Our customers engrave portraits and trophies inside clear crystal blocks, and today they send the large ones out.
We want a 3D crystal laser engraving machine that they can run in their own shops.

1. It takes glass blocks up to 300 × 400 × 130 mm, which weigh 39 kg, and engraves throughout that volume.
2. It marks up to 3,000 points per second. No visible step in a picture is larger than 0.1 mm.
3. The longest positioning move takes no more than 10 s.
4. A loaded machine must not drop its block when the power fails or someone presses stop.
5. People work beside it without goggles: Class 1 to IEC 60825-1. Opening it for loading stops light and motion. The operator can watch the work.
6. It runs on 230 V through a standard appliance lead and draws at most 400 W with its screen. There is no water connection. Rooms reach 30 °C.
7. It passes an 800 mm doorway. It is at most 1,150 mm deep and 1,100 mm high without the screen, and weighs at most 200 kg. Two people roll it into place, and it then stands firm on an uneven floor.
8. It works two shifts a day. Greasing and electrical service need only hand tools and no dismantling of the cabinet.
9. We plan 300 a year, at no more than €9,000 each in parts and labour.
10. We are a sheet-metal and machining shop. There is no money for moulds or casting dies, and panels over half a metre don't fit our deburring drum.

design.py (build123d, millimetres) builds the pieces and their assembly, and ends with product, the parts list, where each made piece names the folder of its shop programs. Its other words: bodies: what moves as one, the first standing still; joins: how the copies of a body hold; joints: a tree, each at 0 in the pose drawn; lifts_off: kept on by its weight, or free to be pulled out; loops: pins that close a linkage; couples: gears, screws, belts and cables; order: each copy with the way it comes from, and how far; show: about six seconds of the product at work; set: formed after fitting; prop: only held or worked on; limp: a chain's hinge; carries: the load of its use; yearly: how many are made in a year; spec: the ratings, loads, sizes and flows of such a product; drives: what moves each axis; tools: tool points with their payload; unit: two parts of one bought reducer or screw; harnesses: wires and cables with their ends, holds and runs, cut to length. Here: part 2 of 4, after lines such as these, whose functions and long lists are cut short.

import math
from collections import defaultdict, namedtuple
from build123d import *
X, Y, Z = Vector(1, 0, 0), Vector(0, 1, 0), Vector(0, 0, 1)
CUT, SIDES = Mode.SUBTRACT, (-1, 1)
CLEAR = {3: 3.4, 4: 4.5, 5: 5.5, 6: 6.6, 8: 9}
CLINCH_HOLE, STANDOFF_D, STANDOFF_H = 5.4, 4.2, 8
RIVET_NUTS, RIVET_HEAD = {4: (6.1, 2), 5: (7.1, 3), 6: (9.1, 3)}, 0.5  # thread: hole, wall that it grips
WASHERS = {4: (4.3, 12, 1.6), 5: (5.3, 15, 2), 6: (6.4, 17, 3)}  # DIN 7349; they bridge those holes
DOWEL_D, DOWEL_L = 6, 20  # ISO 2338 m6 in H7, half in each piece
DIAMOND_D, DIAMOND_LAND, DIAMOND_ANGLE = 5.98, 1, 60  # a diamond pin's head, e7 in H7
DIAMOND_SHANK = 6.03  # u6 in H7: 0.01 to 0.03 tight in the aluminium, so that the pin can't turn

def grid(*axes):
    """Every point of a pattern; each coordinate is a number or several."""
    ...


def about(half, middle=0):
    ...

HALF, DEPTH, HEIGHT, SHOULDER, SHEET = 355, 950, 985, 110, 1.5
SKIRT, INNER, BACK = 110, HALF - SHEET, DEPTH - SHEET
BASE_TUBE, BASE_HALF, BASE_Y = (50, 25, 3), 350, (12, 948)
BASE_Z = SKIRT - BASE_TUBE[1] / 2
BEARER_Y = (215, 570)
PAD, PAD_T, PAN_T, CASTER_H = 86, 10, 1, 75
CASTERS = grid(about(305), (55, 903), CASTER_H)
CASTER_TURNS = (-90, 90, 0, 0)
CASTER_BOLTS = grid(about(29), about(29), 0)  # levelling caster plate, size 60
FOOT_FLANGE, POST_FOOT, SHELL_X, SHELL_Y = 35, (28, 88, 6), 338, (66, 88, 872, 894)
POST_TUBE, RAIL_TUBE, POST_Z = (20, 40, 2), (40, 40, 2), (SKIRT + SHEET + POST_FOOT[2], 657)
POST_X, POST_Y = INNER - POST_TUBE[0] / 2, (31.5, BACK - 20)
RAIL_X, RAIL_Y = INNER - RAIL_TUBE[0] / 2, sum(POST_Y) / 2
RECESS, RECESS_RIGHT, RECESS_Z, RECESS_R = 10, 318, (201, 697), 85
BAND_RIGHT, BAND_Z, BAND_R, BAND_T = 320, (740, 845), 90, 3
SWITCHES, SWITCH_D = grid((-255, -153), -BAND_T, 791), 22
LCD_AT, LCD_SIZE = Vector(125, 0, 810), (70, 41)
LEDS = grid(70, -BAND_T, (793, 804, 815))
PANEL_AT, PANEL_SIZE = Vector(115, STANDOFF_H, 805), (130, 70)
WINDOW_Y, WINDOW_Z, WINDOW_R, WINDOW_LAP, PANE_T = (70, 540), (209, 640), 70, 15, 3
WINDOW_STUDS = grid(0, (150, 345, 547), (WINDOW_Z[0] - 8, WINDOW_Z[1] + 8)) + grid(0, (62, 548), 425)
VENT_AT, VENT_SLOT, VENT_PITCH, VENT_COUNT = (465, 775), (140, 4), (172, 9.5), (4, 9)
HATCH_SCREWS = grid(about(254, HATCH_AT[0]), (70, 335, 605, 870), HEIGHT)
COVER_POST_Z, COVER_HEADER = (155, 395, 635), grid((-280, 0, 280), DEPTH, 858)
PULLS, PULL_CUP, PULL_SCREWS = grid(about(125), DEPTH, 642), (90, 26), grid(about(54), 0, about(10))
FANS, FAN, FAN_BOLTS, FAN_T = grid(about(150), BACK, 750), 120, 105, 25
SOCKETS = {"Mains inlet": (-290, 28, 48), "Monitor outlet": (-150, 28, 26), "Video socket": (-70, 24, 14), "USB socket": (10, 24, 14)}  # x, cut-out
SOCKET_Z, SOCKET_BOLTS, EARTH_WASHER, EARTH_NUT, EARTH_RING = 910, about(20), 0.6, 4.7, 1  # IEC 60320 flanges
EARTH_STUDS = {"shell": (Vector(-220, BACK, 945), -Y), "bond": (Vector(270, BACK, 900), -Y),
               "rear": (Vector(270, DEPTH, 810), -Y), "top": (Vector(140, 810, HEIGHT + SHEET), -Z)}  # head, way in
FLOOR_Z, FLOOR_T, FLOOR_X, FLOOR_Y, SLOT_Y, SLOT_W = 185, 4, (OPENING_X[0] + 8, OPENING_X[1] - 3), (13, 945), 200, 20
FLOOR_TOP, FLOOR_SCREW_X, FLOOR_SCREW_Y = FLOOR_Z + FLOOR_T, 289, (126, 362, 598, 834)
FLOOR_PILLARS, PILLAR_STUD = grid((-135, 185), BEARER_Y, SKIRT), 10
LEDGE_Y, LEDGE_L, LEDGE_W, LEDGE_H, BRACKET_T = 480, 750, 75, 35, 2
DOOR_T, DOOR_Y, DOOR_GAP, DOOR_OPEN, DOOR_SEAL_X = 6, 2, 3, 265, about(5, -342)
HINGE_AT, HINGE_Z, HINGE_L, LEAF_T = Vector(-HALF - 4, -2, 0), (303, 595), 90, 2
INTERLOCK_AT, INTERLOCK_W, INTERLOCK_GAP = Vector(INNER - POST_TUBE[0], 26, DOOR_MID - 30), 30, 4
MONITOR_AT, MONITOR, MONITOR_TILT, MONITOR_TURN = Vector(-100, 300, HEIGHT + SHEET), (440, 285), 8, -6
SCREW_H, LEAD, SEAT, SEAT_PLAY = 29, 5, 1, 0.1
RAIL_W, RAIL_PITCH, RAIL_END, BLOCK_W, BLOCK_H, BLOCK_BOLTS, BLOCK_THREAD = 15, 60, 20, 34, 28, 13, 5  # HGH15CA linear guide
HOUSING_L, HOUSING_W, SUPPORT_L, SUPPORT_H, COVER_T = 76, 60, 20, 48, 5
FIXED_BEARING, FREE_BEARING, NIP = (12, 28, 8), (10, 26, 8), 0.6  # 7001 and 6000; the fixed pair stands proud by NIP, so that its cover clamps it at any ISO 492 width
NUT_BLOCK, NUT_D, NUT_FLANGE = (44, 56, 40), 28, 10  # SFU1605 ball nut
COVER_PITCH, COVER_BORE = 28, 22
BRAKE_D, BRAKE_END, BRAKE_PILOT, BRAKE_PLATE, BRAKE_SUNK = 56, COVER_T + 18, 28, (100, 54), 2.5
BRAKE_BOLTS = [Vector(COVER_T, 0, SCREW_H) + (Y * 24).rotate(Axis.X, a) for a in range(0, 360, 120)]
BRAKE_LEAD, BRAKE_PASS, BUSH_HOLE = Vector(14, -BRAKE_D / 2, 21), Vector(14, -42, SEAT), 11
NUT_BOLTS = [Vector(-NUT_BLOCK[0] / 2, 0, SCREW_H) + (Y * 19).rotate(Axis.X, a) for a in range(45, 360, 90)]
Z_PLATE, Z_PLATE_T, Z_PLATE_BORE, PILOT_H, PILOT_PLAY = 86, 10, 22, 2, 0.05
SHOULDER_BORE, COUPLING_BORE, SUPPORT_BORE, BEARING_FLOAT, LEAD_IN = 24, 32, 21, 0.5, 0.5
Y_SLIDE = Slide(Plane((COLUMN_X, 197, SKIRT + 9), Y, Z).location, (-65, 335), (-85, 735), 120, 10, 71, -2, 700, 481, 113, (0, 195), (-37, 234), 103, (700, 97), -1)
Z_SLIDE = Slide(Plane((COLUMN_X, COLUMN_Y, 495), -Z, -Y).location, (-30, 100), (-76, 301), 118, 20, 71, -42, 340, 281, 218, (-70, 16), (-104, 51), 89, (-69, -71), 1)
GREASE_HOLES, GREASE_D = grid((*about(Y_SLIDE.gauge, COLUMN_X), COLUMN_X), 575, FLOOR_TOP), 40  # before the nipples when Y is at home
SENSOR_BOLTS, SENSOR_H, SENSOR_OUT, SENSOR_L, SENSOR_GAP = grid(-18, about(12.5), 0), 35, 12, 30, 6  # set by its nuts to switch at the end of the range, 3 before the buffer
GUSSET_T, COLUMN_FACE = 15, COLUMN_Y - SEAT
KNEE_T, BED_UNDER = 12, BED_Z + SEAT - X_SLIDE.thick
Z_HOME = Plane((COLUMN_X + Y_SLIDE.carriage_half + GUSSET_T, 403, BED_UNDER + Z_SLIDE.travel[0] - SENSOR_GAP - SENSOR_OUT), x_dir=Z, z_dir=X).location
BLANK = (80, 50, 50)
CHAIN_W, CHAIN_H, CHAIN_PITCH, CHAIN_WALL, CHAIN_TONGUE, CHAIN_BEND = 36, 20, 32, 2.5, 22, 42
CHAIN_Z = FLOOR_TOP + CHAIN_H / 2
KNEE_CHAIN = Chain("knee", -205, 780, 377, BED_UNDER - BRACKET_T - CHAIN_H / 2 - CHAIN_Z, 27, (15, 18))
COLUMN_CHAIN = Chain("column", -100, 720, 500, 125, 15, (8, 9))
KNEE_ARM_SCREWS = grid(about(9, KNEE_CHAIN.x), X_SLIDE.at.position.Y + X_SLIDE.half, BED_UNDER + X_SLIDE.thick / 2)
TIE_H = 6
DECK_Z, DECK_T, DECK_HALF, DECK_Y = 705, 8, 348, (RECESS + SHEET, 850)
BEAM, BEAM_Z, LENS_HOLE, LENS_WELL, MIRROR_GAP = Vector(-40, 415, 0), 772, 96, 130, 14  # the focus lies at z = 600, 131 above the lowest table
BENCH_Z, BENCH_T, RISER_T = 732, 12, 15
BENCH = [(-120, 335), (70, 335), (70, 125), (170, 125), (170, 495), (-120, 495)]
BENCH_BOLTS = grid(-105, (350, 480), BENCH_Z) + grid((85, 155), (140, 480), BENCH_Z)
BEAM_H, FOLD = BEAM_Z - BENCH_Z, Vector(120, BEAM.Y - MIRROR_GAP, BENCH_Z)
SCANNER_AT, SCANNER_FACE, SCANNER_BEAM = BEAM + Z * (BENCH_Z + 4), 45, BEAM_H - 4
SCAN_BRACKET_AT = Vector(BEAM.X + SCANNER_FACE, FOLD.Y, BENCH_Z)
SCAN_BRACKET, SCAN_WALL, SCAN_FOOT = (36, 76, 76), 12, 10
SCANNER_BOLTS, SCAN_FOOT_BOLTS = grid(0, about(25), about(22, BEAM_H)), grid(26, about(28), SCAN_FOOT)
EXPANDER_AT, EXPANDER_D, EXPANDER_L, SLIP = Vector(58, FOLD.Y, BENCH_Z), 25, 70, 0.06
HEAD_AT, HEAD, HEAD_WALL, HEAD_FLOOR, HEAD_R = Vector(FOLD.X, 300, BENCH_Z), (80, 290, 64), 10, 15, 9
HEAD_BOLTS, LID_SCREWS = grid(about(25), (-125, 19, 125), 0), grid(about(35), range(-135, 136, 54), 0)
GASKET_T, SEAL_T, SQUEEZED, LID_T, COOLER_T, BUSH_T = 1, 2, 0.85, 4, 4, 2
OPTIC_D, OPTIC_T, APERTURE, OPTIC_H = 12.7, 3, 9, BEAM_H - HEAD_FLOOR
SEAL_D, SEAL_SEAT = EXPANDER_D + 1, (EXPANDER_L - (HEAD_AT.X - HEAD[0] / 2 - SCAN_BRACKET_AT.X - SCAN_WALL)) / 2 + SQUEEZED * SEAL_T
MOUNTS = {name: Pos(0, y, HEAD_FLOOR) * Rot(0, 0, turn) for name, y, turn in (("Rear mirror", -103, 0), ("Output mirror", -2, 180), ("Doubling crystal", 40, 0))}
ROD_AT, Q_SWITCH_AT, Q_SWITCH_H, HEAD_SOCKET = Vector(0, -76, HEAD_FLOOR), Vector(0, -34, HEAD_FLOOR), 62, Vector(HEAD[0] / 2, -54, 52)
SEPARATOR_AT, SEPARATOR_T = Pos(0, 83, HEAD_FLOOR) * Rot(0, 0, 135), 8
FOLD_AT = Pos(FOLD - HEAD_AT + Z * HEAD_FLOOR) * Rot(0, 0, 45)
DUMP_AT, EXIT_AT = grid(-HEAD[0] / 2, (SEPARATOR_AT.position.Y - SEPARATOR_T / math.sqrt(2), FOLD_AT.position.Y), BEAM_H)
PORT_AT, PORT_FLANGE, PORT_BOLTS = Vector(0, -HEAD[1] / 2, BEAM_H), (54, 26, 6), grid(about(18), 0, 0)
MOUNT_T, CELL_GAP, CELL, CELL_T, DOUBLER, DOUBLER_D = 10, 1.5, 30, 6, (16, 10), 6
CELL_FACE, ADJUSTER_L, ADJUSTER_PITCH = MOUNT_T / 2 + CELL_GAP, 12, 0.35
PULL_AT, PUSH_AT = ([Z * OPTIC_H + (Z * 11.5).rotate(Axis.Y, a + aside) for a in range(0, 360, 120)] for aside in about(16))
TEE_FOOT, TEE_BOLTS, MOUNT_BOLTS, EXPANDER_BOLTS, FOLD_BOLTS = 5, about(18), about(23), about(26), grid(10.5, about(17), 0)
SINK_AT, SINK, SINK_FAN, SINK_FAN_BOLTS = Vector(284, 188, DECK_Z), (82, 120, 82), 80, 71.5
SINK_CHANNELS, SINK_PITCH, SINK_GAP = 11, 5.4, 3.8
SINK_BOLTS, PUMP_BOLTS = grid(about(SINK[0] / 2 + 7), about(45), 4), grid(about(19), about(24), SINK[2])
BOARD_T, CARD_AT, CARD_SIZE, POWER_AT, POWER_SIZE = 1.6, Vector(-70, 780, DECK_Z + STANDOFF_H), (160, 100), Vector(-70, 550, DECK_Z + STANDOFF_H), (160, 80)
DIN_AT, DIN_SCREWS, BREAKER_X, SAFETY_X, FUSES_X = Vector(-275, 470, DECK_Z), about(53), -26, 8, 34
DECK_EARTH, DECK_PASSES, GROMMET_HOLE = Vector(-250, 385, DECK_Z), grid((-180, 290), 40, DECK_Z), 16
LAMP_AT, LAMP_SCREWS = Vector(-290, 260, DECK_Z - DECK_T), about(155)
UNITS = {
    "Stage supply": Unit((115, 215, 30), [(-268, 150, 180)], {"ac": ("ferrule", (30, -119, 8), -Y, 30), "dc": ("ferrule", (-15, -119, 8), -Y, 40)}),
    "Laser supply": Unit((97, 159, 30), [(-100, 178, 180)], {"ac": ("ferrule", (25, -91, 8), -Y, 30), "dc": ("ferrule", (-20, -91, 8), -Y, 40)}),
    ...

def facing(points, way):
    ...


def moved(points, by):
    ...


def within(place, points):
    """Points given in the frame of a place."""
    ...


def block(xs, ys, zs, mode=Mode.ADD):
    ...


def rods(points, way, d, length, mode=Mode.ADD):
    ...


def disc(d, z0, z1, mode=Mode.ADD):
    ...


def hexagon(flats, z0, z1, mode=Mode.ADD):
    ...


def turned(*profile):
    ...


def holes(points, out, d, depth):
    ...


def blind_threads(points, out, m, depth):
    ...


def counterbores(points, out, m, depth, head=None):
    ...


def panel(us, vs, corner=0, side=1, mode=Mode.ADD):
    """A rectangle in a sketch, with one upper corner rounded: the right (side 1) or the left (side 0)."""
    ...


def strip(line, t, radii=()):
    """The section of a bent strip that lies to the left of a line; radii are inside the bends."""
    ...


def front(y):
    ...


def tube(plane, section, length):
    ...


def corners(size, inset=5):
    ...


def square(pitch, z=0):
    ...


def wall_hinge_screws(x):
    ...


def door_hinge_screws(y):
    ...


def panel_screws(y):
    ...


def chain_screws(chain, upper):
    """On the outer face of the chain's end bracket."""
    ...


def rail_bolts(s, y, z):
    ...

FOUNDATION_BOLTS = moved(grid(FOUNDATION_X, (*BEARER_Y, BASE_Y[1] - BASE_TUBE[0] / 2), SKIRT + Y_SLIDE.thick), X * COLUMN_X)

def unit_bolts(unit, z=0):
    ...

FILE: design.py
def bench_plate(top, t, lens, head_bolt):
    with BuildSketch(Plane.XY.offset(top)) as plan:
        Polygon(*BENCH, align=None)
        fillet(plan.vertices(), 8)
    extrude(plan.sketch, -t)
    for points, d in (([BEAM + Z * BENCH_Z], lens), (BENCH_BOLTS, CLEAR[5]), (moved(HEAD_BOLTS, HEAD_AT), head_bolt)):
        holes(moved(points, Z * (top - BENCH_Z)), Z, d, t)


def make_bench_riser():
    """Ties the optical plate rigidly to the deck and leads its heat there; its well lets fingers grip the field lens."""
    with BuildPart() as p:
        bench_plate(DECK_Z + RISER_T, RISER_T, LENS_WELL, 16)
    return p.part


def make_optical_plate():
    with BuildPart() as p:
        bench_plate(BENCH_Z, BENCH_T, LENS_HOLE, CLEAR[5])
        holes(moved(SCAN_FOOT_BOLTS, SCAN_BRACKET_AT), Z, 5, SCAN_FOOT + BENCH_T)
        holes(moved(grid(0, EXPANDER_BOLTS, 0), EXPANDER_AT), Z, 3, BENCH_T)
    return p.part


def head_slab(t):
    with BuildSketch() as plan:
        RectangleRounded(*HEAD[:2], 3)
    extrude(plan.sketch, t)


def optic_seat(at, out, depth, aperture=APERTURE):
    holes([at], out, aperture, depth)
    holes([at], out, OPTIC_D + 0.1, OPTIC_T)


MOUNT_SCREWS = [at for place in MOUNTS.values() for at in within(place, grid(MOUNT_BOLTS, 0, 0))] + moved(grid(TEE_BOLTS, 0, 0), Q_SWITCH_AT)
TURNING_SCREWS, ROD_SCREWS = within(SEPARATOR_AT, grid(TEE_BOLTS, 0, 0)) + within(FOLD_AT, FOLD_BOLTS), moved(grid(TEE_BOLTS, 0, 0), ROD_AT)


def make_head_housing():
    """Shuts in the whole beam path from the fibre to the expander."""
    width, length, height = HEAD
    with BuildPart() as p:
        head_slab(height)
        with BuildSketch(Plane.XY.offset(HEAD_FLOOR)):
            RectangleRounded(width - 2 * HEAD_WALL, length - 2 * HEAD_WALL, HEAD_R)
        extrude(amount=height, mode=CUT)
        blind_threads(moved(LID_SCREWS, Z * height) + TURNING_SCREWS + ROD_SCREWS, Z, 3, 8)
        blind_threads(MOUNT_SCREWS, Z, 4, 9)
        blind_threads(HEAD_BOLTS, -Z, 5, 10)
        holes([PORT_AT], -Y, 14, HEAD_WALL)
        holes(moved(PORT_BOLTS, PORT_AT), -Y, 4, HEAD_WALL)
        holes([HEAD_SOCKET], X, 12, HEAD_WALL)
        holes([DUMP_AT], -X, 12, HEAD_WALL)
        holes([EXIT_AT], -X, SEAL_D, SEAL_SEAT)
        optic_seat(EXIT_AT + X * SEAL_SEAT, -X, HEAD_WALL)
    return p.part


def make_port_flange():
    """Slides 1 each way under its screws to centre the pump spot; the fibre port screws in and out of it to focus."""
    width, height, t = PORT_FLANGE
    with BuildPart() as p:
        with BuildSketch(front(0)):
            RectangleRounded(width, height, 3)
        extrude(amount=t, dir=-Y)
        holes([Vector()], Y, 12, t)  # M12 x 1
        holes(PORT_BOLTS, Y, 6.2, t)
    return p.part


def make_head_gasket():
    with BuildPart() as p:
        head_slab(GASKET_T)
        with BuildSketch() as rooms:
            Rectangle(HEAD[0] - 2 * HEAD_WALL, HEAD[1] - 2 * HEAD_WALL)
            panel(about(HEAD[0]), about(HEAD_WALL, Q_SWITCH_AT.Y), mode=CUT)
            fillet(rooms.vertices(), HEAD_R)
        extrude(amount=GASKET_T, mode=CUT)
        holes(LID_SCREWS, -Z, CLEAR[3], GASKET_T)
        holes([Y * Q_SWITCH_AT.Y], -Z, 5.8, GASKET_T)  # hugs the Q-switch's stem
    return p.part


def make_head_lid():
    with BuildPart() as p:
        head_slab(LID_T)
        holes(LID_SCREWS, -Z, CLEAR[3], LID_T)
        holes([Y * Q_SWITCH_AT.Y], -Z, 7.5, LID_T)
    return p.part


def tee(length, stem, beam, bolts, m):
    """An upright on a foot with two screws, along y; its top is half its width above the beam."""
    with BuildSketch(front(0)) as shape:
        panel(about(bolts[1] + 6), (0, TEE_FOOT))
        panel(about(stem / 2), (0, beam + stem / 2))
        fillet(shape.vertices().group_by(Axis.Y)[1].sort_by_distance((0, 0, 0))[:2], 3.2)
        fillet(shape.vertices().group_by(Axis.Y)[-1], 2)
    extrude(shape.sketch, length / 2, both=True)
    holes(grid(bolts, 0, TEE_FOOT), Z, CLEAR[m], TEE_FOOT)


def make_optic_mount():
    """Three fine screws push the cell to its angle, 0.3 mrad for 5 degrees of the key; three beside them pull it fast."""
    back = -Y * (MOUNT_T / 2)
    with BuildPart() as p:
        tee(MOUNT_T, CELL + 2, OPTIC_H, MOUNT_BOLTS, 4)
        holes([back + Z * OPTIC_H], -Y, APERTURE, MOUNT_T)
        holes(moved(PULL_AT, back), -Y, 3.8, MOUNT_T)
        holes(moved(PUSH_AT, back), -Y, 3, MOUNT_T)  # M3 x 0.35
    return p.part


def make_optic_cell():
    with BuildPart() as p:
        with BuildSketch(front(CELL_FACE)), Locations((0, OPTIC_H)):
            RectangleRounded(CELL, CELL, 5)
        extrude(amount=CELL_T, dir=Y)
        optic_seat(Vector(0, CELL_FACE, OPTIC_H), -Y, CELL_T)
        holes(moved(PULL_AT, Y * CELL_FACE), -Y, 3, CELL_T)
    return p.part


def make_doubler_holder():
    """The crystal's sleeve is turned in the bore to suit the polarisation, and a set screw locks it."""
    side, length = DOUBLER
    with BuildPart() as p:
        block(about(side / 2), (0, length), about(side / 2))
        holes([Vector()], -Y, DOUBLER_D, length)
        holes([Vector(0, length / 2, side / 2)], Z, 4, side / 2)
    return p.part


def make_separator_mount():
    with BuildPart() as p:
        tee(SEPARATOR_T, 20, OPTIC_H, TEE_BOLTS, 3)
        optic_seat(Vector(0, SEPARATOR_T / 2, OPTIC_H), Y, SEPARATOR_T, 11)
    return p.part


def make_beam_seal():  # one at each end of the expander, against light and dust
    with BuildPart() as p:
        disc(SEAL_D, 0, SEAL_T)
        disc(14, 0, SEAL_T, CUT)
    return p.part


def make_crystal_holder():
    beam = OPTIC_H - COOLER_T
    with BuildPart() as p:
        tee(20, 16, beam, TEE_BOLTS, 4)
        holes([Vector(0, 10, beam)], Y, 3.1, 20)
    return p.part


def make_expander_mount():
    with BuildPart() as p:
        tee(16, 38, BEAM_H, EXPANDER_BOLTS, 3)
        holes([Vector(0, 8, BEAM_H)], Y, EXPANDER_D, 16)
        holes([Z * (BEAM_H + 19)], Z, 4, 10)
    return p.part


def make_scanner_bracket():
    foot, width, height = SCAN_BRACKET
    with BuildPart() as p:
        block((0, SCAN_WALL), about(width / 2), (0, height))
        block((0, foot), about(width / 2), (0, SCAN_FOOT))
        holes([Z * BEAM_H], -X, 14, SCAN_WALL)
        holes([Vector(SCAN_WALL, 0, BEAM_H)], X, SEAL_D, SEAL_SEAT)
        holes(SCANNER_BOLTS, -X, CLEAR[5], SCAN_WALL)
        holes(SCAN_FOOT_BOLTS, Z, CLEAR[5], SCAN_FOOT)
    return p.part


def sink_section():
    width, _, height = SINK
    with BuildSketch() as shape:
        panel(about(width / 2), (0, height))
        panel(about(width / 2 + 13), (0, 4))
        with Locations((0, height / 2 - 5)), GridLocations(SINK_PITCH, 1, SINK_CHANNELS, 1):
            SlotOverall(height - 16, SINK_GAP, rotation=90, mode=CUT)
    return shape.sketch


def sink_fan_screws(y):
    return grid(about(SINK_FAN_BOLTS / 2), y, about(SINK_FAN_BOLTS / 2, SINK[2] / 2))


def make_pump_sink():
    with BuildPart() as p:
        with BuildSketch(front(0)):
            add(sink_section())
        extrude(amount=SINK[1] / 2, both=True)
        holes(SINK_BOLTS, Z, CLEAR[4], 4)
        blind_threads(PUMP_BOLTS, Z, 3, 8)
        blind_threads(sink_fan_screws(SINK[1] / 2), Y, 4, 12)
    return p.part


def bare_board(size):
    with BuildPart() as p:
        block(about(size[0] / 2), about(size[1] / 2), (0, BOARD_T))
        holes(corners(size), -Z, 3.2, BOARD_T)
    return p.part


def make_control_card():
    return bare_board(CARD_SIZE)


def make_power_board():
    return bare_board(POWER_SIZE)


def make_panel_board():
    return bare_board(PANEL_SIZE)


# ---------------------------------------------------------------- bought: fasteners
def make_screw(kind, m, length):
    with BuildPart() as p:
        disc(m, -length, 0)
        if kind == "Cap":
            disc({3: 5.5, 4: 7, 5: 8.5, 6: 10, 8: 13}[m], 0, m)
            hexagon({3: 2.5, 8: 6}.get(m, m - 1), 0.45 * m, m, CUT)
        elif kind == "Button":
            turned((0, 0), (0.95 * m, 0), (0.87 * m, 0.22 * m), (0.45 * m, 0.55 * m), (0, 0.55 * m))
            hexagon(m / 2 + 0.5, 0.15 * m, m, CUT)
        else:
            turned((0, 0), (1.12 * m, 0), (m / 2, -0.62 * m), (0, -0.62 * m))
            hexagon(m / 2 + 0.5, -0.44 * m, 0, CUT)
    return p.part


def make_hex_screw(m, length, flats, head):
    with BuildPart() as p:
        disc(m, -length, 0)
        hexagon(flats, 0, head)
    return p.part


def make_set_screw(m, length):
    with BuildPart() as p:
        disc(m, -length, 0)
        hexagon(m / 2, -2, 0, CUT)
    return p.part


def make_dowel():
    with BuildPart() as p:
        disc(DOWEL_D, 0, DOWEL_L)
        chamfer(p.edges().filter_by(GeomType.CIRCLE), LEAD_IN)
    return p.part


def make_diamond_pin():
    """Its head bears on two lands, toward -y and +y, and is relieved along x. The round shank ends just under the joint's face."""
    shank, slope = DOWEL_L / 2 - LEAD_IN, math.tan(math.radians(DIAMOND_ANGLE / 2))
    tip = (math.sqrt(DIAMOND_D ** 2 - DIAMOND_LAND ** 2) + DIAMOND_LAND / slope) / 2
    with BuildPart() as p:
        disc(DIAMOND_SHANK, 0, shank)
        disc(DIAMOND_D, shank, DOWEL_L)
        rims = p.edges().filter_by(GeomType.CIRCLE).sort_by(Axis.Z)
        chamfer([rims[0], rims[-1]], LEAD_IN)
        with BuildSketch(Plane.XY.offset(shank)):
            Circle(DOWEL_D)
            Polygon((tip * slope, 0), (0, tip), (-tip * slope, 0), (0, -tip), align=None, mode=CUT)
        extrude(amount=DOWEL_L - shank, mode=CUT)
    return p.part


def make_nut(m, flats, height, dome=False):
    with BuildPart() as p:
        hexagon(flats, 0, height)
        if dome:
            turned((0, height), (3.3, height), (3.3, 5), (2.4, 7), (0, 8))
        disc(m, 0, 5 if dome else height, CUT)
    return p.part


def make_flange_nut():
    with BuildPart() as p:
        hexagon(5.5, 0, 4)
        disc(8, 0, 1)
        disc(3, 0, 4, CUT)
    return p.part


def make_rivet_nut(m):
    """As set: its small head is flush, and the body bulges behind the wall."""
    hole, wall = RIVET_NUTS[m]
    r, bulge, end = hole / 2, -wall - 1, -wall - 1 - 1.25 * m
    with BuildPart() as p:
        turned((r - 0.6, 0), (r + RIVET_HEAD, 0), (r, -RIVET_HEAD), (r, -wall), (r + 1.3, -wall), (r + 1.3, bulge), (r, bulge), (r, end), (m / 2, end), (m / 2, bulge), (r - 0.6, bulge))
    return p.part


def make_ring(bore, outside, height):
    """Washers, studs, magnets, buffers and plain optics."""
    with BuildPart() as p:
        disc(outside, 0, height)
        if bore:
            disc(bore, 0, height, CUT)
    return p.part


def make_clinch_nut():
    with BuildPart() as p:
        turned((2, -0.9), (CLINCH_HOLE / 2, -0.9), (CLINCH_HOLE / 2, 0), (3.95, 0), (3.95, 2), (2, 2))
    return p.part


def make_pillar(m, flats, height, stud):
    with BuildPart() as p:
        hexagon(flats, 0, height)
        disc(m, -stud, 0)
        disc(m, height - 2 * m, height, CUT)
    return p.part


def make_insulating_bush():
    with BuildPart() as p:
        turned((1.6, BUSH_T), (3.5, BUSH_T), (3.5, 0), (2.15, 0), (2.15, -2.5), (1.6, -2.5))
    return p.part


def make_grease_plug():
    r = GREASE_D / 2
    with BuildPart() as p:
        turned((0, 1), (r + 3, 1), (r + 3, 0), (r, 0), (r, -FLOOR_T), (r + 0.7, -FLOOR_T), (r - 0.5, -FLOOR_T - 2), (r - 2.5, -FLOOR_T - 2), (r - 2.5, -1), (0, -1))
    return p.part


def make_tie_mount():
    with BuildPart() as p:
        block(about(9.5), about(9.5), (0, 2))
        block(about(5), about(5), (0, TIE_H))
        block(about(2.5), about(5), (2, 4.2), CUT)
    return p.part


def make_grommet(hole, t):
    r = hole / 2
    with BuildPart() as p:
        turned((r - 2.5, 2), (r + 3, 2), (r + 3, 0), (r, 0), (r, -t), (r + 0.7, -t), (r - 0.5, -t - 2), (r - 2.5, -t - 2))
    return p.part


def make_bumper():
    with BuildPart() as p:
        block((-6, 0), about(8), about(12))
    return p.part


# ---------------------------------------------------------------- bought: cabinet fittings
AXLE, CASTER_FOOT = Vector(-40, 0, -48), X * 8


def make_caster_body():
    with BuildPart() as p:
        rods([CASTER_FOOT - Z * 9], -Z, 60, 52)
        fillet(p.edges().filter_by(GeomType.CIRCLE), 4)
        with BuildSketch(front(0)):
            Polygon((-22, -9), (-29, -16), (-46, -45), (-40, -55), (0, -55), (0, -9), align=None)
            with Locations((AXLE.X, AXLE.Z)):
                Circle(8)
        extrude(amount=22, both=True)
        rods([AXLE - Y * 14], Y, 54, 28, CUT)
        holes([CASTER_FOOT - Z * 61], -Z, 44, 45)
        for side in SIDES:
            block((-12, 45), (side * 7, side * 45), (-35, -16), CUT)
            holes([AXLE + Y * (side * 22)], Y * side, 7, 3)
    return p.part


def make_caster_plate():
    with BuildPart() as p:
        with BuildSketch():
            RectangleRounded(73, 73, 7)
        extrude(amount=-4)
        disc(62, -9, -4)
        holes(CASTER_BOLTS, Z, CLEAR[6], 4)
    return p.part


def make_caster_wheel():
    with BuildPart() as p:
        rods([AXLE - Y * 12.5], Y, 50, 25)
        fillet(p.edges().filter_by(GeomType.CIRCLE), 3)
        rods([AXLE - Y * 14], Y, 12, 28)
    return p.part


def make_caster_thumbwheel():
    with BuildPart() as p:
        with BuildSketch(Plane(CASTER_FOOT - Z * 32)):
            Circle(21.5)
            with PolarLocations(23, 12):
                Circle(3.5, mode=CUT)
        extrude(amount=16)
    return p.part


def make_caster_foot():
    with BuildPart() as p:
        rods([CASTER_FOOT - Z * CASTER_H], Z, 50, 12)
        fillet(p.edges().filter_by(GeomType.CIRCLE), 3)
        rods([CASTER_FOOT - Z * 63], Z, 38, 22)
        rods([CASTER_FOOT - Z * 41], Z, 12, 9)
    return p.part


def make_wall_leaf():
    """Both leaves have their origin on the pin."""
    with BuildPart() as p:
        block((4 - LEAF_T, 4), (5, 48), about(HINGE_L / 2))
        block((4 - LEAF_T, 4), (0, 5), (-HINGE_L / 2, 0))
        turned((0, -HINGE_L / 2), (4, -HINGE_L / 2), (4, 0), (2.5, 0), (2.5, 27), (1.5, 28), (0, 28))
        holes(moved(wall_hinge_screws(-HALF)[:4], -HINGE_AT - Z * HINGE_Z[0]), X, CLEAR[4], LEAF_T)
    return p.part


def make_door_leaf():
    with BuildPart() as p:
        block((5, 53), (4 - LEAF_T, 4), about(HINGE_L / 2))
        block((0, 5), (4 - LEAF_T, 4), (0, HINGE_L / 2))
        disc(8, 0, HINGE_L / 2)
        disc(5.1, 0, 30, CUT)
        holes(moved(door_hinge_screws(DOOR_Y)[:4], -HINGE_AT - Z * HINGE_Z[0]), Y, CLEAR[4], LEAF_T)
    return p.part


def make_door_seal():
    """Drawn as the shut door presses it."""
    with BuildPart() as p:
        block(DOOR_SEAL_X, (DOOR_Y + DOOR_T, RECESS), RECESS_Z)
    return p.part


def make_handle():
    with BuildPart() as p:
        rods(grid(0, 0, about(48)), -Y, 10, 24)
        rods([Vector(0, -24, -65)], Z, 12, 130)
        holes(grid(0, 0, about(48)), Y, 4, 10)
    return p.part


def make_cover_pull():
    width, height = PULL_CUP
    with BuildPart() as p:
        with BuildSketch(front(0)):
            RectangleRounded(width + 30, height + 12, 4)
        extrude(amount=3, dir=Y)
        block(about(width / 2), (-14, 0), about(height / 2))
        block(about(width / 2 - 2), (-12, 3), about(height / 2 - 2), CUT)
        holes(PULL_SCREWS, -Y, CLEAR[3], 3)
    return p.part


def make_door_switch():
    with BuildPart() as p:
        block((-INTERLOCK_W, 0), (-14, 8), about(20))
        counterbores(grid(-INTERLOCK_W, 0, about(11)), -X, 4, INTERLOCK_W, 3)
    return p.part


def make_switch_magnet():  # reaches past the steel jamb to face the switch
    with BuildPart() as p:
        block((-13, 0), (0, 26), about(18))
    return p.part


def make_panel_switch(key):
    with BuildPart() as p:
        turned((0, -32), (9, -32), (9, -18), (11, -18), (11, 0), (12.5, 0), (12.5, 1.5), (10.5, 4), (8.5, 4), (8.5, 2), (7.5, 2), (7.5, 4), (0, 4))
        if key:
            block(about(0.8), about(4), (0, 4), CUT)
    return p.part


def make_lcd():
    with BuildPart() as p:
        block(about(LCD_SIZE[0] / 2), (0.5 - BAND_T, STANDOFF_H), about(LCD_SIZE[1] / 2))
        block(about(LCD_SIZE[0] / 2 + 4), (3, STANDOFF_H), about(LCD_SIZE[1] / 2 + 3))
    return p.part


def make_led():
    with BuildPart() as p:
        turned((0, 0), (2.3, 0), (2.3, 6), (1.5, 6), (1.5, 11), (0.8, 12), (0, 12.2))
    return p.part


def make_socket(name, depth):
    _, w, h = SOCKETS[name]
    with BuildPart() as p:
        with BuildSketch(front(0)):
            RectangleRounded(50, h + 6, 4)
        extrude(amount=3, dir=Y)
        block(about(w / 2), (-depth, 0), about(h / 2))
        block(about(w / 2 - 2), (-8, 3), about(min(h / 2 - 3, 9), -13 * ("inlet" in name)), CUT)
        if "inlet" in name:
            block(about(11), (3, 3.5), (-2, 6))  # fuse drawer
            block(about(9), (3, 7), (9, 21))  # rocker
        if "outlet" in name:
            block(about(w / 2 - 3), (-8, 3), about(7.5))
        holes(grid(SOCKET_BOLTS, 0, 0), -Y, CLEAR[3], 3)
    return p.part


def make_fan(size, bolts):
    with BuildPart() as p:
        with BuildSketch():
            RectangleRounded(size, size, 5)
            Circle(size / 2 - 2, mode=CUT)
        extrude(amount=FAN_T)
        disc(0.38 * size, 0, FAN_T - 2)
        block(about(size / 2), about(2), (0, 2))
        block(about(2), about(size / 2), (0, 2))
        with Locations((0, 0, 13)), PolarLocations(0.3 * size, 7):
            Box(0.3 * size, 0.2 * size, 1.2, rotation=(35, 0, 0))
        holes(square(bolts), -Z, CLEAR[4], FAN_T)
    return p.part


def make_fan_guard():
    with BuildPart() as p:
        with BuildSketch():
            for r in range(56, 10, -8):
                Circle(r + 0.8)
                Circle(r - 0.8, mode=CUT)
            for turn in about(45):
                Rectangle(FAN_BOLTS * math.sqrt(2), 2, rotation=turn)
            with Locations(*square(FAN_BOLTS)):
                Circle(4.5)
                Circle(CLEAR[4] / 2, mode=CUT)
        extrude(amount=SHEET)
    return p.part


def make_lamp():
    with BuildPart() as p:
        block(about(9), about(146), (-8, 0))
        fillet(p.edges().filter_by(Axis.Y).group_by(Axis.Z)[0], 4)
        block(about(9), about(162), (-2, 0))
        holes(grid(0, LAMP_SCREWS, 0), Z, CLEAR[4], 2)
    return p.part


SCREEN = Plane((0, 0, 28), x_dir=X, z_dir=(-Y).rotate(Axis.X, -MONITOR_TILT))
BEZEL = 15


def make_monitor():
    width, height = MONITOR
    with BuildPart() as p:
        with BuildSketch(SCREEN), Locations((0, height / 2)):
            RectangleRounded(width, height, 5)
        extrude(amount=-18)
        for depth, inset in ((18, 20), (45, 130)):  # back and stand
            with BuildSketch(SCREEN.offset(-depth)), Locations((0, height / 2)):
                RectangleRounded(width - inset, height - inset, 15)
        loft()
        with BuildSketch(), Locations((0, 45)):
            RectangleRounded(220, 170, 40)
        extrude(amount=12)
        block(about(30), (55, 80), (12, 160))
        with BuildSketch(SCREEN):
            panel(about(width / 2 - BEZEL), (BEZEL + 8, height - BEZEL))
        extrude(amount=-5, mode=CUT)
        with BuildSketch(SCREEN), Locations((width / 2 - 65, 11)), GridLocations(18, 1, 5, 1):
            SlotOverall(10, 4)  # buttons
        extrude(amount=1)
    return p.part


def make_monitor_screen():
    with BuildPart() as p:
        with BuildSketch(SCREEN.offset(-2)):
            panel(about(MONITOR[0] / 2 - BEZEL), (BEZEL + 8, MONITOR[1] - BEZEL))
        extrude(amount=-3)
    return p.part


def make_blank():
    with BuildPart() as p:
        Box(*BLANK, align=(Align.MAX, Align.MAX, Align.MIN))
        chamfer(p.edges(), 1.5)
    return p.part


# ---------------------------------------------------------------- bought: drives
def rail_section(play=0):
    half = [(7.5, 0), (7.5, 4), (5.5, 6), (5.5, 9), (7.5, 11), (7.5, 13.5), (6, RAIL_W + play)]
    with BuildSketch(Plane.YZ) as shape:
        Polygon(*[(y + play, z) for y, z in half], *[(-y - play, z) for y, z in reversed(half)], align=None)
    return shape.sketch


def make_rail(s):
    with BuildPart() as p:
        extrude(rail_section(), s.rail)
        at = moved(rail_bolts(s, 0, RAIL_W), -X * s.rail_from)
        holes(at, Z, CLEAR[4], RAIL_W)
        holes(at, Z, 7.5, 5.3)
    return p.part


def make_guide_block():
    with BuildPart() as p:
        block(about(19.7), about(BLOCK_W / 2), (4.3, BLOCK_H))
        block(about(27.7), about(16.5), (4.8, BLOCK_H - 1))  # end caps
        block(about(29.5), about(15.8), (4.8, BLOCK_H - 2))  # end seals
        rods(grid(-30.7, about(12), 12), X, 4.5, 61.4)  # their screws
        extrude(rail_section(0.04), 31, both=True, mode=CUT)
        rods([Vector(29.5, 0, 20)], X, 5, 6.5)  # grease nipple
        holes(square(2 * BLOCK_BOLTS, BLOCK_H), Z, 4, BLOCK_THREAD)
    return p.part


def brake_key(mode=Mode.ADD):
    with BuildSketch(Plane.YZ.offset(3.5)) as shape, Locations((0, 13)):
        SlotOverall(14, 4, rotation=90)  # DIN 6885 A 4 x 4 x 14
    extrude(shape.sketch, 4, mode=mode)


def make_ball_screw(s):
    """Along z from the fixed bearings' face. The journal of the Z screw is longer by the brake's hub."""
    shoulder, end = BRAKE_END * (s is Z_SLIDE), s.span + FREE_BEARING[2] + 2
    grooves = [(r, z + dz) for z in range(shoulder + 15, s.span - 14, LEAD) for r, dz in ((8, 0), (6.8, 1.5), (8, 3))]
    with BuildPart() as p:
        turned((0, -50), (5, -50), (5, -35), (6, -35), (6, shoulder), (8, shoulder), *grooves, (8, s.span), (5, s.span), (5, end - 0.5), (4.5, end), (0, end))
        hexagon(5, end - 6, end, CUT)  # a key holds the screw here while its locknut is tightened
        if shoulder:
            brake_key(CUT)
    return p.part


def make_brake_key():
    with BuildPart() as p:
        brake_key()
    return p.part


def make_brake_body():
    face, length = Vector(COVER_T, 0, SCREW_H), BRAKE_END - COVER_T
    with BuildPart() as p:
        rods([face], X, BRAKE_D, length)
        block(about(4, BRAKE_LEAD.X), (BRAKE_LEAD.Y, BRAKE_LEAD.Y + 8), about(4, BRAKE_LEAD.Z))
        holes([face], -X, COVER_BORE, length)
        holes([face], -X, BRAKE_PILOT + PILOT_PLAY, PILOT_H + 0.5)
        holes(BRAKE_BOLTS, -X, CLEAR[3], length)
        holes(moved(BRAKE_BOLTS, X * length), X, 6, BRAKE_SUNK)
    return p.part


def make_brake_hub():
    with BuildPart() as p:
        turned((6, 0), (8.5, 0), (8.5, 2), (10.5, 2), (10.5, BRAKE_END), (6, BRAKE_END))
        block((0, 7.8), about(2), (0, BRAKE_END), CUT)
    return p.part

def make_ball_nut():
    face = Vector(-NUT_BLOCK[0] / 2, 0, SCREW_H)
    with BuildPart() as p:
        rods([face], -X, 48, NUT_FLANGE)
        block(about(50), about(30), about(19.8, SCREW_H), Mode.INTERSECT)
        rods([face], X, NUT_D - 0.04, 40)
        rods([face + Y * 20], -X, 5, NUT_FLANGE + 5)  # grease nipple
        holes([face + X * 40], X, 16.1, 50)
        holes(NUT_BOLTS, X, CLEAR[5], NUT_FLANGE)
    return p.part


def make_bearing_ring(size, outer):
    bore, outside, width = size
    return make_ring(bore + 5.2, outside, width) if outer else make_ring(bore, bore + 5.1, width)


def make_locknut():
    with BuildPart() as p:
        hexagon(17, 0, 8)  # a deep socket reaches it through the motor's bore
        disc(12, 0, 8, CUT)
    return p.part


def make_coupling(motor):
    """Two slit clamp hubs and a disc pack; the motor's end is at z = 0."""
    with BuildPart() as p:
        turned((motor.shaft / 2, 0), (15, 0), (15, 11), (11, 11), (11, 13), (15, 13), (15, 17), (11, 17), (11, 19), (15, 19), (15, 30), (5, 30), (5, 15), (motor.shaft / 2, 15))
        for z in ((0, 11), (19, 30)):
            block((-15, 0), about(0.5), z, CUT)
    return p.part


def motor_body(m, z0, z1, relief=True):
    """A length of a stepper; its face is z = 0 and its shaft points to +z."""
    with BuildSketch(Plane.XY.offset(z0)) as shape:
        RectangleRounded(m.frame, m.frame, 3)
        if relief:
            with Locations(*square(m.frame)):
                RectangleRounded(m.frame - m.bolts + 11, m.frame - m.bolts + 11, 5, mode=CUT)
    extrude(shape.sketch, z1 - z0)


def make_motor_flange(m):
    with BuildPart() as p:
        motor_body(m, -m.front, 0)
        motor_body(m, -m.flange, 0, relief=False)
        disc(m.pilot, 0, 1.6)
        disc(m.shaft + 0.1, -m.front, 2, CUT)
        holes(square(m.bolts), Z, m.screw + 1, m.flange)
    return p.part


def make_motor_stator(m):
    with BuildPart() as p:
        motor_body(m, m.rear - m.length, -m.front)
        disc(0.6 * m.frame + 0.4, -m.length, 0, CUT)
    return p.part


def make_motor_cap(m):
    with BuildPart() as p:
        motor_body(m, -m.length, m.rear - m.length)
        disc(m.shaft + 0.1, 3 - m.length, 0, CUT)
        block(about(8.1), (m.frame / 2 - 7, m.frame / 2), about(4.45, m.rear / 2 - m.length), CUT)  # JST VH socket
    return p.part


def make_motor_rotor(m):
    with BuildPart() as p:
        disc(m.shaft, 4 - m.length, m.reach)
        disc(0.6 * m.frame, m.rear - m.length + 0.2, -m.front - 0.2)
    return p.part


def make_sensor():
    with BuildPart() as p:
        disc(8, -SENSOR_L, -3)
        disc(6.8, -3, 0)
    return p.part


def chain_cheeks(pin, toward, pegs):
    """The side plates round one pin: inner ones with pegs, or outer ones with eyes."""
    y = CHAIN_W / 2 - (3.25 if pegs else 1.5)
    for side in SIDES:
        with BuildSketch(front(side * y)) as cheek, Locations((pin, 0)):
            Circle(CHAIN_H / 2 - 0.2)
            with Locations((toward * 5.5, 0)):
                Rectangle(11, CHAIN_H - 0.4)
            if not pegs:
                Circle(3.1, mode=CUT)
        extrude(cheek.sketch, 1.5, dir=Y * side)
        if pegs:
            rods([Vector(pin, side * y, 0)], Y * side, 6, 3.25)


def make_chain_link():
    """Along x from pin to pin; +z is the inside of the loop."""
    with BuildPart() as p:
        block(about(5.5, CHAIN_PITCH / 2), about(CHAIN_W / 2), about(CHAIN_H / 2))
        block((0, CHAIN_PITCH), about(CHAIN_W / 2 - 3.25), about(CHAIN_H / 2 - 2), CUT)
        for side, gap in ((-1, 0.6), (1, 4)):
            block((gap, CHAIN_PITCH - gap), about(CHAIN_W / 2 - 3.5), about(1, side * (CHAIN_H / 2 - 1)))
        chain_cheeks(0, 1, pegs=False)
        chain_cheeks(CHAIN_PITCH, -1, pegs=True)
    return p.part


def make_chain_end(toward):
    with BuildPart() as p:
        tongue = (toward * 10.5, toward * (CHAIN_TONGUE + 10))
        block(tongue, about(CHAIN_W / 2), about(CHAIN_H / 2))
        block(tongue, about(CHAIN_W / 2 - 3.25), (CHAIN_WALL - CHAIN_H / 2, CHAIN_H), CUT)
        chain_cheeks(0, toward, pegs=toward < 0)
        holes(grid(toward * CHAIN_TONGUE, about(9), -CHAIN_H / 2), -Z, CLEAR[4], CHAIN_WALL)
    return p.part


def chain_headings(c, back=0, up=0):
    """The slope of each link, from 0 on the floor to 180 on the upper run, with the moving end shifted back and up."""
    start, count = c.links / 2, 1.6 * c.height / CHAIN_PITCH
    for _ in range(100):
        slopes = [math.pi * min(max((k + 0.5 - start) / count, 0), 1) for k in range(c.links)]
        short_y = (c.moving_y + back - c.fixed_y) / CHAIN_PITCH + sum(map(math.cos, slopes))
        short_z = (c.height + up) / CHAIN_PITCH - sum(map(math.sin, slopes))
        start, count = start - (short_y + short_z) / 2, count + short_z
    return [math.degrees(a) for a in slopes]


def chain_turns(c, back=0, up=0):
    headings = chain_headings(c, back, up)
    return [b - a for a, b in zip([0] + headings, headings)]


def chain_places(c):
    """Of each link, and last of the moving end."""
    places, at = [], Vector(c.x, c.fixed_y, CHAIN_Z)
    for heading in chain_headings(c) + [180]:
        way = (-Y).rotate(Axis.X, -heading)
        places.append(Plane(at, x_dir=way, z_dir=Z.rotate(Axis.X, -heading)).location)
        at += way * CHAIN_PITCH
    return places


# ---------------------------------------------------------------- bought: optics and electrics
MIRRORS = [Plane((0, -MIRROR_GAP, SCANNER_BEAM), x_dir=(1, 1, 0), z_dir=Z), Plane((0, 0, SCANNER_BEAM), x_dir=(0, -1, -1), z_dir=-X)]
SCANNER_THREADS = moved(SCANNER_BOLTS, SCAN_BRACKET_AT - SCANNER_AT)


def make_scan_head():
    with BuildPart() as p:
        block((-52, SCANNER_FACE), about(53), (0, 96))
        chamfer(p.edges().filter_by(Axis.Z), 3)
        for z in (6, 90):  # seams of the end plates
            block((-52, -51.5), about(53), about(0.4, z), CUT)
            for side in SIDES:
                block((-52, SCANNER_FACE), (side * 52.5, side * 53), about(0.4, z), CUT)
        rods(grid((-45, SCANNER_FACE - 7), about(46), 96), Z, 5.5, 1.5)  # their screws
        block((-48, SCANNER_FACE - 12), about(49), (8, 92), CUT)
        disc(85, 0, 6, CUT)  # M85 x 1 lens thread
        disc(60, 0, 8, CUT)
        holes([MIRRORS[0].origin + X * SCANNER_FACE], X, 10, 12)
        holes(SCANNER_THREADS, X, 5, 10)
        for axis, length in zip(MIRRORS, (42, 34)):
            rods([axis.origin + axis.z_dir * 16], axis.z_dir, 20, length)
            rods([axis.origin + axis.z_dir * 16], axis.z_dir, 6.1, 30, CUT)
    return p.part


def make_scan_mirror():
    with BuildPart() as p:
        block((-1.2, 0), about(7.5), (-8, 12))
        disc(6, 11, 45.9)
    return p.part


def make_field_lens():
    with BuildPart() as p:
        turned((42.5, 6), (42.5, 0), (45, 0), (45, -39), (43, -41), (34, -41), (32, -38), (32, 6))
    return p.part


def make_lens_glass():
    with BuildPart() as p:
        turned((0, -36), (16, -35), (32, -31), (32, -4), (0, -8))
    return p.part


def make_beam_expander():
    return make_ring(12, EXPANDER_D - SLIP, EXPANDER_L)


def make_fold_mirror():
    """A kinematic mount that is set from above; the mirror's face is x = 0 and looks toward -x."""
    with BuildPart() as p:
        block((3, 18), about(21), (0, TEE_FOOT))
        block((3, 18), about(13), (0, OPTIC_H + 13))
        rods([Z * OPTIC_H], X, 20, 3)
        rods(grid(13, about(8), OPTIC_H + 13), Z, 7, 7)
        holes(FOLD_BOLTS, -Z, CLEAR[3], TEE_FOOT)
    return p.part


def make_fibre_port():
    with BuildPart() as p:
        disc(10, -36, 14)
        disc(12, -10, 8)
    return p.part


def make_beam_dump():
    with BuildPart() as p:
        hexagon(16, 0, 8)
        turned((4.5, -HEAD_WALL), (6, -HEAD_WALL), (6, 0), (0, 0), (0, -HEAD_WALL + 1), (4, -1), (4.5, -1))
    return p.part


def make_wall_fitting(inside, outside):
    """An M12 x 1 socket with a collar."""
    with BuildPart() as p:
        hexagon(16, 0, 3)
        disc(12, -HEAD_WALL, 0)
        disc(10, -inside, outside)
    return p.part


def make_q_switch():
    with BuildPart() as p:
        block(about(24), about(14), (0, TEE_FOOT))
        block(about(12), about(14), (0, 33))
        disc(6.4, 33, Q_SWITCH_H)
        holes(grid(TEE_BOLTS, 0, TEE_FOOT), Z, CLEAR[4], TEE_FOOT)
        holes([Vector(0, 14, OPTIC_H)], Y, 2.5, 28)
    return p.part


def make_cooler(width, length, bore=0):
    with BuildPart() as p:
        block(about(width / 2), about(length / 2), (0, COOLER_T))
        if bore:
            disc(bore, 0, COOLER_T, CUT)
    return p.part


def make_pump_diode():
    with BuildPart() as p:
        block(about(23), about(28), (0, 3))
        block(about(14), about(28), (0, 16))
        rods([Vector(0, -28, 9)], -Y, 6.4, 10)
        holes([Vector(b.X, b.Y, 0) for b in PUMP_BOLTS], -Z, CLEAR[4], 3)
    return p.part


def make_unit(name):
    """A cased supply, driver or computer, with mounting flanges, cooling grooves and its sockets."""
    unit = UNITS[name]
    length, width, height = unit.size
    with BuildPart() as p:
        block(about(length / 2), about(width / 2), (0, height))
        with Locations((0, 0, height)), GridLocations(8, 1, int(length / 8) - 1, 1):
            Box(4, width - 12, 4, mode=CUT)
        block(about(length / 2 + (10 if width > 40 else 8)), about(width / 2), (0, 2))
        holes(unit_bolts(unit), -Z, CLEAR[4], 2)
        for plug, at, out, wide in unit.ports.values():
            with Locations(Plane(at, x_dir=X, z_dir=out)):
                Box(wide, min(wide, 12), 12, align=(Align.CENTER, Align.CENTER, Align.MAX))
    return p.part


def make_din_rail():
    with BuildPart() as p:
        with BuildSketch(Plane.YZ):  # EN 60715 top hat, 35 x 7.5
            add(strip([(-17.5, 6.5), (-13.5, 6.5), (-13.5, 0), (13.5, 0), (13.5, 6.5), (17.5, 6.5)], 1))
        extrude(amount=DIN_SCREWS[1] + 7, both=True)
        holes(grid(DIN_SCREWS, 0, 0), -Z, CLEAR[4], 1)
    return p.part


def make_din_device(width, length, height):
    with BuildPart() as p:
        block(about(width / 2), about(length / 2), (3, height - 20))
        block(about(width / 2), about(22.5), (3, height))
        block(about(width / 2), about(17.5), (6.5, 7.5), CUT)
        block(about(width / 2), about(17), (3, 7.5), CUT)
        block(about(width / 2), (19, 21), (3, 20), CUT)
        block(about(width / 2), (-21, -19), (3, 20), CUT)
    return p.part


# ---------------------------------------------------------------- places, bodies, joins and the order of assembly
PLACES, BODIES, JOINS, ORDER = defaultdict(list), defaultdict(list, frame=[]), [], []
HERE = [Pos()]
# Screws of the stage, the fans and the optics go in with medium threadlocker; none is used in acrylic or inside the laser head.


class Bench:
    """Lists the steps of one group. Places and ways are given in its frame, and copies go to its body."""

    def __init__(self, steps, body="frame", at=Pos()):
        self.steps, self.body, self.at = steps, body, at

    def on(self, body=None, at=None):
        return Bench(self.steps, body or self.body, at or self.at)

    def group(self, name):
        self.steps.append({"group": name, "steps": []})
        return Bench(self.steps[-1]["steps"], self.body, self.at)

    def copies(self, piece, places, body=None):
        names = [f"{piece}-{len(PLACES[piece]) + k + 1}" for k in range(len(places))]
        PLACES[piece] += [self.at * (p if isinstance(p, Location) else Pos(p)) for p in places]
        BODIES[body or self.body] += names
        return names

    def step(self, names, way, travel, then=()):
        way = [round(v, 4) for v in (self.at * Pos(way)).position - self.at.position]
        route = {"path": [list(move) for move in (Vector(way) * travel, *then)]} if then else {"from": way, "travel": travel}
        self.steps.append({"put": names, **(route if self.steps else {})})
        return names

    def put(self, piece, places, way=Z, travel=100, join=None, to=(), then=()):
        names = self.step(self.copies(piece, places), way, travel, then)
        JOINS.extend([name, other, join] for name in names for other in to)
        return names

    def unit(self, pieces, place, way, travel=100):
        """The parts of one bought unit: {piece: its body, or None}."""
        return self.step([self.copies(piece, [place], body)[0] for piece, body in pieces.items()], way, travel)

    def screws(self, piece, points, out, lift=0, **more):
        return self.put(piece, facing(moved(points, out * lift), out), out, int(piece.rpartition("x")[2]) + 4, **more)

    def nuts(self, piece, points, out, lift=0, travel=14, **more):
        return self.put(piece, facing(moved(points, out * lift), out), out, travel, **more)

    def washered(self, piece, points, out, lift=0, **more):
        """Screws, each with its large washer."""
        m = int(piece.rpartition("M")[2].partition("x")[0])
        self.nuts(f"Washer M{m}", points, out, lift, **more)
        return self.screws(piece, points, out, lift + WASHERS[m][2], **more)

    def dowels(self, points, out, piece):
        """The dowel places the next piece. The diamond pin only squares it: its lands stand across the line between the two."""
        first, second = moved(points, out * (-DOWEL_L / 2))
        self.nuts("Dowel", [first], out, join="press", to=[piece])
        self.put("Diamond pin", [Plane(second, x_dir=second - first, z_dir=out).location], out, 14, "press", [piece])

    def rivet_nuts(self, m, points, out, tube):
        self.nuts(f"Rivet nut M{m}", points, out, join="stake", to=[tube])

    def sheet(self, piece, fasteners, way=Z, travel=100, welded_to=(), place=Pos()):
        """A sheet whose fasteners, (piece, points, way), are pressed in before it is fitted."""
        name = f"{piece.lower()} {len(PLACES[piece]) + 1}"
        g = self.group(name)
        sheet = g.put(piece, [place])
        for fastener, points, out in fasteners:
            g.put(fastener, facing(points, out), out if fastener == "Clinch nut" else -out, 20, "press", sheet)
        self.step(["@" + name], way, travel)
        JOINS.extend([sheet[0], other, "weld"] for other in welded_to)
        return sheet

    def earth_nuts(self, name):
        """The first nut drives the washer into the bare sheet; the lead's ring lies between the two nuts."""
        at, way = EARTH_STUDS[name]
        self.nuts("Toothed washer", [at], way, SHEET, 20)
        for lift in (0, EARTH_NUT + EARTH_RING):
            self.nuts("Nut M5", [at], way, SHEET + EARTH_WASHER + lift, 20)

    def ties(self, carrier):
        body = next(name for name, copies in BODIES.items() if carrier in copies)
        for name, (on, at, out, along, _) in TIES.items():
            if on == carrier:
                TIE_COPIES[name], = self.on(body, Pos()).put("Tie mount", [Plane(at, x_dir=along, z_dir=out).location], out, 10, "glue", [on])


def earth_stud(name):
    at, way = EARTH_STUDS[name]
    return "Earth stud", [at], way


def deck_ties(letter, points, along, bundles):
    return {f"{letter}{k}": ("Deck-1", p, Z, along, d) for k, (p, d) in enumerate(zip(points, bundles), 1)}


# Cable tie mounts: the copy under each, its place, the way it faces, the way of the bundle and the bundle's diameter.
TIES, TIE_COPIES = {
    "knee": ("Knee chain arm-1", Vector(KNEE_CHAIN.x, 445, BED_UNDER - BRACKET_T), -Z, -Y, 10),
    "knee foot": ("Floor-1", Vector(KNEE_CHAIN.x, 824, FLOOR_TOP), Z, -Y, 10),
    "column": ("Column chain arm-1", Vector(COLUMN_CHAIN.x, 548, chain_screws(COLUMN_CHAIN, True)[0].Z), -Z, -Y, 10),
    **{f"bed {k}": ("X bed-1", Vector(x, KNEE_ARM_SCREWS[0].Y, KNEE_ARM_SCREWS[0].Z), Y, X, 4) for k, x in enumerate((260, 60, -140), 1)},
    "latch": ("Latch post-1", Vector(INTERLOCK_AT.X, POST_Y[0], 600), -X, Z, 5),
    "ceiling": ("Deck-1", Vector(DECK_PASSES[0].X, 100, DECK_Z - DECK_T), -Z, Y, 4),
    "column foot": ("Floor-1", Vector(COLUMN_CHAIN.x, 764, FLOOR_TOP), Z, -Y, 10),
    "column back": ("Column-1", Vector(-60, COLUMN_FACE + Z_SLIDE.thick, 525), Y, Z, 10),
    "gusset": ("Gusset-2", Vector(Z_HOME.position.X, 490, 295), X, Y, 4),
    **{f"across {k}": ("Column-1", p, Y, X, 4) for k, p in enumerate(grid((85, 5), COLUMN_FACE + Z_SLIDE.thick, 300), 1)},
    **{f"sill {k}": ("Base front-1", p, Z, X, 7) for k, p in enumerate(grid((-120, -240), 45, SKIRT), 1)},
    **{f"rear sill {k}": ("Base rear-1", p, Z, X, 4) for k, p in enumerate(grid((-140, -240), 925, SKIRT), 1)},
    **{f"under {k}": ("Left wall-1", p, X, Y, 7) for k, p in enumerate(grid(-INNER, range(170, 800, 150), 138), 1)},
    "riser foot": ("Rear post-1", Vector(POST_TUBE[0] - INNER, POST_Y[1] - 6, 295), X, Z, 26),
    "riser": ("Rear post-1", Vector(POST_TUBE[0] - INNER, POST_Y[1] - 6, 455), X, Z, 26),
    "mains": ("Left wall-1", Vector(-INNER, 850, 850), X, Z, 7),
    **deck_ties("s", grid(-180, (120, 345, 450, 610, 232), DECK_Z), Y, (13, 17, 17, 12, 13)),
    **deck_ties("t", grid((-125, 60, 147, -32), 665, DECK_Z), X, (11, 11, 11, 9)),
    **deck_ties("r", grid(197, (620, 490, 345), DECK_Z), Y, (11, 11, 11)),
    **deck_ties("f", grid((200, -50, 75), 62, DECK_Z), X, (4, 8, 4)),
    **deck_ties("m", grid(-328, (780, 600, 690), DECK_Z), Y, (6, 6, 6)),
    **deck_ties("v", grid(-165, 688, DECK_Z), X, (8,)),
    **deck_ties("w", grid(50, 800, DECK_Z), Y, (4,)),
    **deck_ties("u", grid(-163, 840, DECK_Z), X, (7,)),
}, {}


def weld_base(b):
    b.put("Base front", [Pos(0, BASE_Y[0] + BASE_TUBE[0] / 2, BASE_Z)])
    sides = b.put("Base side", [Pos(s * (BASE_HALF - BASE_TUBE[0] / 2), sum(BASE_Y) / 2, BASE_Z) * Rot(0, 0, 90 * s) for s in SIDES], join="weld", to=["Base front-1"])
    b.put("Base rear", [Pos(0, BASE_Y[1] - BASE_TUBE[0] / 2, BASE_Z) * Rot(0, 0, 180)], join="weld", to=sides)
    b.put("Bearer", grid(0, BEARER_Y, BASE_Z), join="weld", to=sides)
    for side, pads in zip(sides, (CASTERS[:2], CASTERS[2:])):
        b.put("Caster pad", pads, -Z, 40, "weld", [side])
    b.put("Belly pan", HERE, -Z, 40, "weld", sides)  # stitch welds
    for s, side in zip(SIDES, sides):
        b.rivet_nuts(6, grid(s * SHELL_X, SHELL_Y, SKIRT), Z, side)
    for k, tube in enumerate(("Bearer-1", "Bearer-2", "Base rear-1")):
        b.rivet_nuts(6, moved(FOUNDATION_BOLTS[k::3], -Z * Y_SLIDE.thick), Z, tube)
    for k in (0, 1):
        b.rivet_nuts(5, FLOOR_PILLARS[k::2], Z, f"Bearer-{k + 1}")
    for at, turn in zip(CASTERS, CASTER_TURNS):
        b.step([b.copies(piece, [Pos(at) * Rot(0, 0, turn * (piece != "Caster plate"))])[0] for piece in CASTER_PARTS], -Z, 100)
        b.screws("Cap screw M6x12", moved(CASTER_BOLTS, at), -Z, 4)
    b.put("Floor pillar", FLOOR_PILLARS, Z, 20)
    for carrier in ("Base front-1", "Base rear-1"):
        b.ties(carrier)


def weld_shell(b):
    """TIG seams, dressed flush. Studs and clinch nuts are pressed into the single sheets; rivet nuts are set after coating."""
    studs = lambda side: ("Window stud", moved(WINDOW_STUDS, X * side * HALF), X * -side)
    left = b.sheet("Left wall", [studs(-1)])
    walls = left + b.sheet("Right wall", [studs(1), ("Clinch nut", moved(HATCH_SCREWS, -Z * SHEET), -Z)], Z, 900, left)
    for side, wall, post in zip(SIDES, walls, ("Hinge post", "Latch post")):
        posts = []
        for piece, y, out in zip((post, "Rear post"), POST_Y, SIDES):
            name = f"{piece.lower()} {len(PLACES[piece]) + 1}"
            g = b.group(name)
            foot = g.put("Post foot", [Pos(side * SHELL_X, y + out * POST_TUBE[1] / 2, SKIRT + SHEET) * Rot(0, 0, 90 + 90 * out)])
            posts += g.put(piece, [Pos(side * POST_X, y, 0)], join="weld", to=foot)
            b.step(["@" + name], Y * out, 100)
            JOINS.append([posts[-1], wall, "weld"])
        b.put("Deck rail", [Pos(side * RAIL_X, RAIL_Y, POST_Z[1] + RAIL_TUBE[1] / 2) * Rot(0, 0, 90 - 90 * side)], Y, DEPTH, "weld", [wall, *posts])
        b.put("Vent baffle", [Pos(side * INNER, VENT_AT[0], 0) * Rot(0, 0, 90 + 90 * side)], X * -side, 60, "weld", [wall])
        nuts = ("Clinch nut", grid(side * FLOOR_SCREW_X, FLOOR_SCREW_Y, FLOOR_Z - BRACKET_T), -Z)
        b.sheet("Floor ledge", [nuts], X * -side, 60, [wall], Pos(side * INNER, LEDGE_Y, FLOOR_Z) * Rot(0, 0, 90 + 90 * side))
    b.put("Jamb", HERE, -Y, 30, "weld", ["Hinge post-1", "Latch post-1"])
    b.put("Recess rim", HERE, -Y, 30, "weld", ["Jamb-1"])
    b.sheet("Fascia", [("Panel standoff", panel_screws(0), Y)], -Y, 30, [*walls, "Recess rim-1"])
    b.sheet("Rear header", [earth_stud("shell"), earth_stud("bond"), ("Clinch nut", moved(COVER_HEADER, -Y * 2 * SHEET), -Y)], Y, 30, walls)
    b.rivet_nuts(4, moved(grid(0, 0, about(11)), INTERLOCK_AT), -X, "Latch post-1")
    b.rivet_nuts(4, wall_hinge_screws(-INNER), -X, "Hinge post-1")
    for k, side in enumerate(SIDES, 1):
        b.rivet_nuts(4, grid(side * POST_X, BACK, COVER_POST_Z), Y, f"Rear post-{k}")


def fit_shell(b):
    for side in SIDES:
        b.put("Window", [X * (side * (INNER - PANE_T / 2))], X * -side, 50)
        b.nuts("Flange nut", moved(WINDOW_STUDS, X * side * INNER), X * -side, PANE_T, then=[X * (-side * 100), Y * DEPTH])
    b.put("Band", HERE, -Y, 20, "glue", ["Fascia-1"])
    b.put("Door seal", HERE, -Y, 20, "glue", ["Jamb-1"])
    for piece, at in zip(("Key switch", "Stop switch"), SWITCHES):
        b.put(piece, [Plane(at, x_dir=X, z_dir=-Y).location], -Y, 50)
    b.nuts("Switch nut", SWITCHES, Y, BAND_T + SHEET, 40)
    g = b.group("panel")
    board = g.put("Panel board", [Plane(PANEL_AT, x_dir=X, z_dir=Y).location])
    g.put("LCD", [LCD_AT], -Y, 20, "glue", board)  # on tape, with its pins soldered to the board
    g.put("LED", facing(moved(LEDS, Y * (BAND_T + STANDOFF_H)), -Y), -Y, 20, "solder", board)
    b.step(["@panel"], Y, 100, [Z * -100, Y * DEPTH])
    b.screws("Button screw M3x6", panel_screws(STANDOFF_H), Y, BOARD_T)
    for piece, (x, _, _) in SOCKETS.items():
        at = Vector(x, BACK, SOCKET_Z)
        b.put(piece, [at], Y, 70)
        b.screws("Button screw M3x10", moved(grid(SOCKET_BOLTS, 0, 0), at), Y, 3)
        b.nuts("Nut M3", moved(grid(SOCKET_BOLTS, 0, 0), at), -Y, SHEET)
    for stud in ("shell", "bond"):
        b.earth_nuts(stud)
    b.put("Door switch", [INTERLOCK_AT], Y, 60)
    b.screws("Button screw M4x35", moved(grid(0, 0, about(11)), INTERLOCK_AT), -X, INTERLOCK_W - 3, then=[Y * DEPTH])
    for carrier in ("Left wall-1", "Latch post-1"):
        b.ties(carrier)


def fit_sensor(b, place, eye, looks):
    b.put("Sensor bracket", [place])
    b.screws("Cap screw M4x10", within(place, SENSOR_BOLTS), Z, BRACKET_T)
    b.put("Home sensor", facing([eye + X * (looks * SENSOR_OUT)], X * looks), X * -looks, 30)
    b.nuts("Sensor nut", [eye], X, 0, 20)
    b.nuts("Sensor nut", [eye], -X, BRACKET_T, 20)
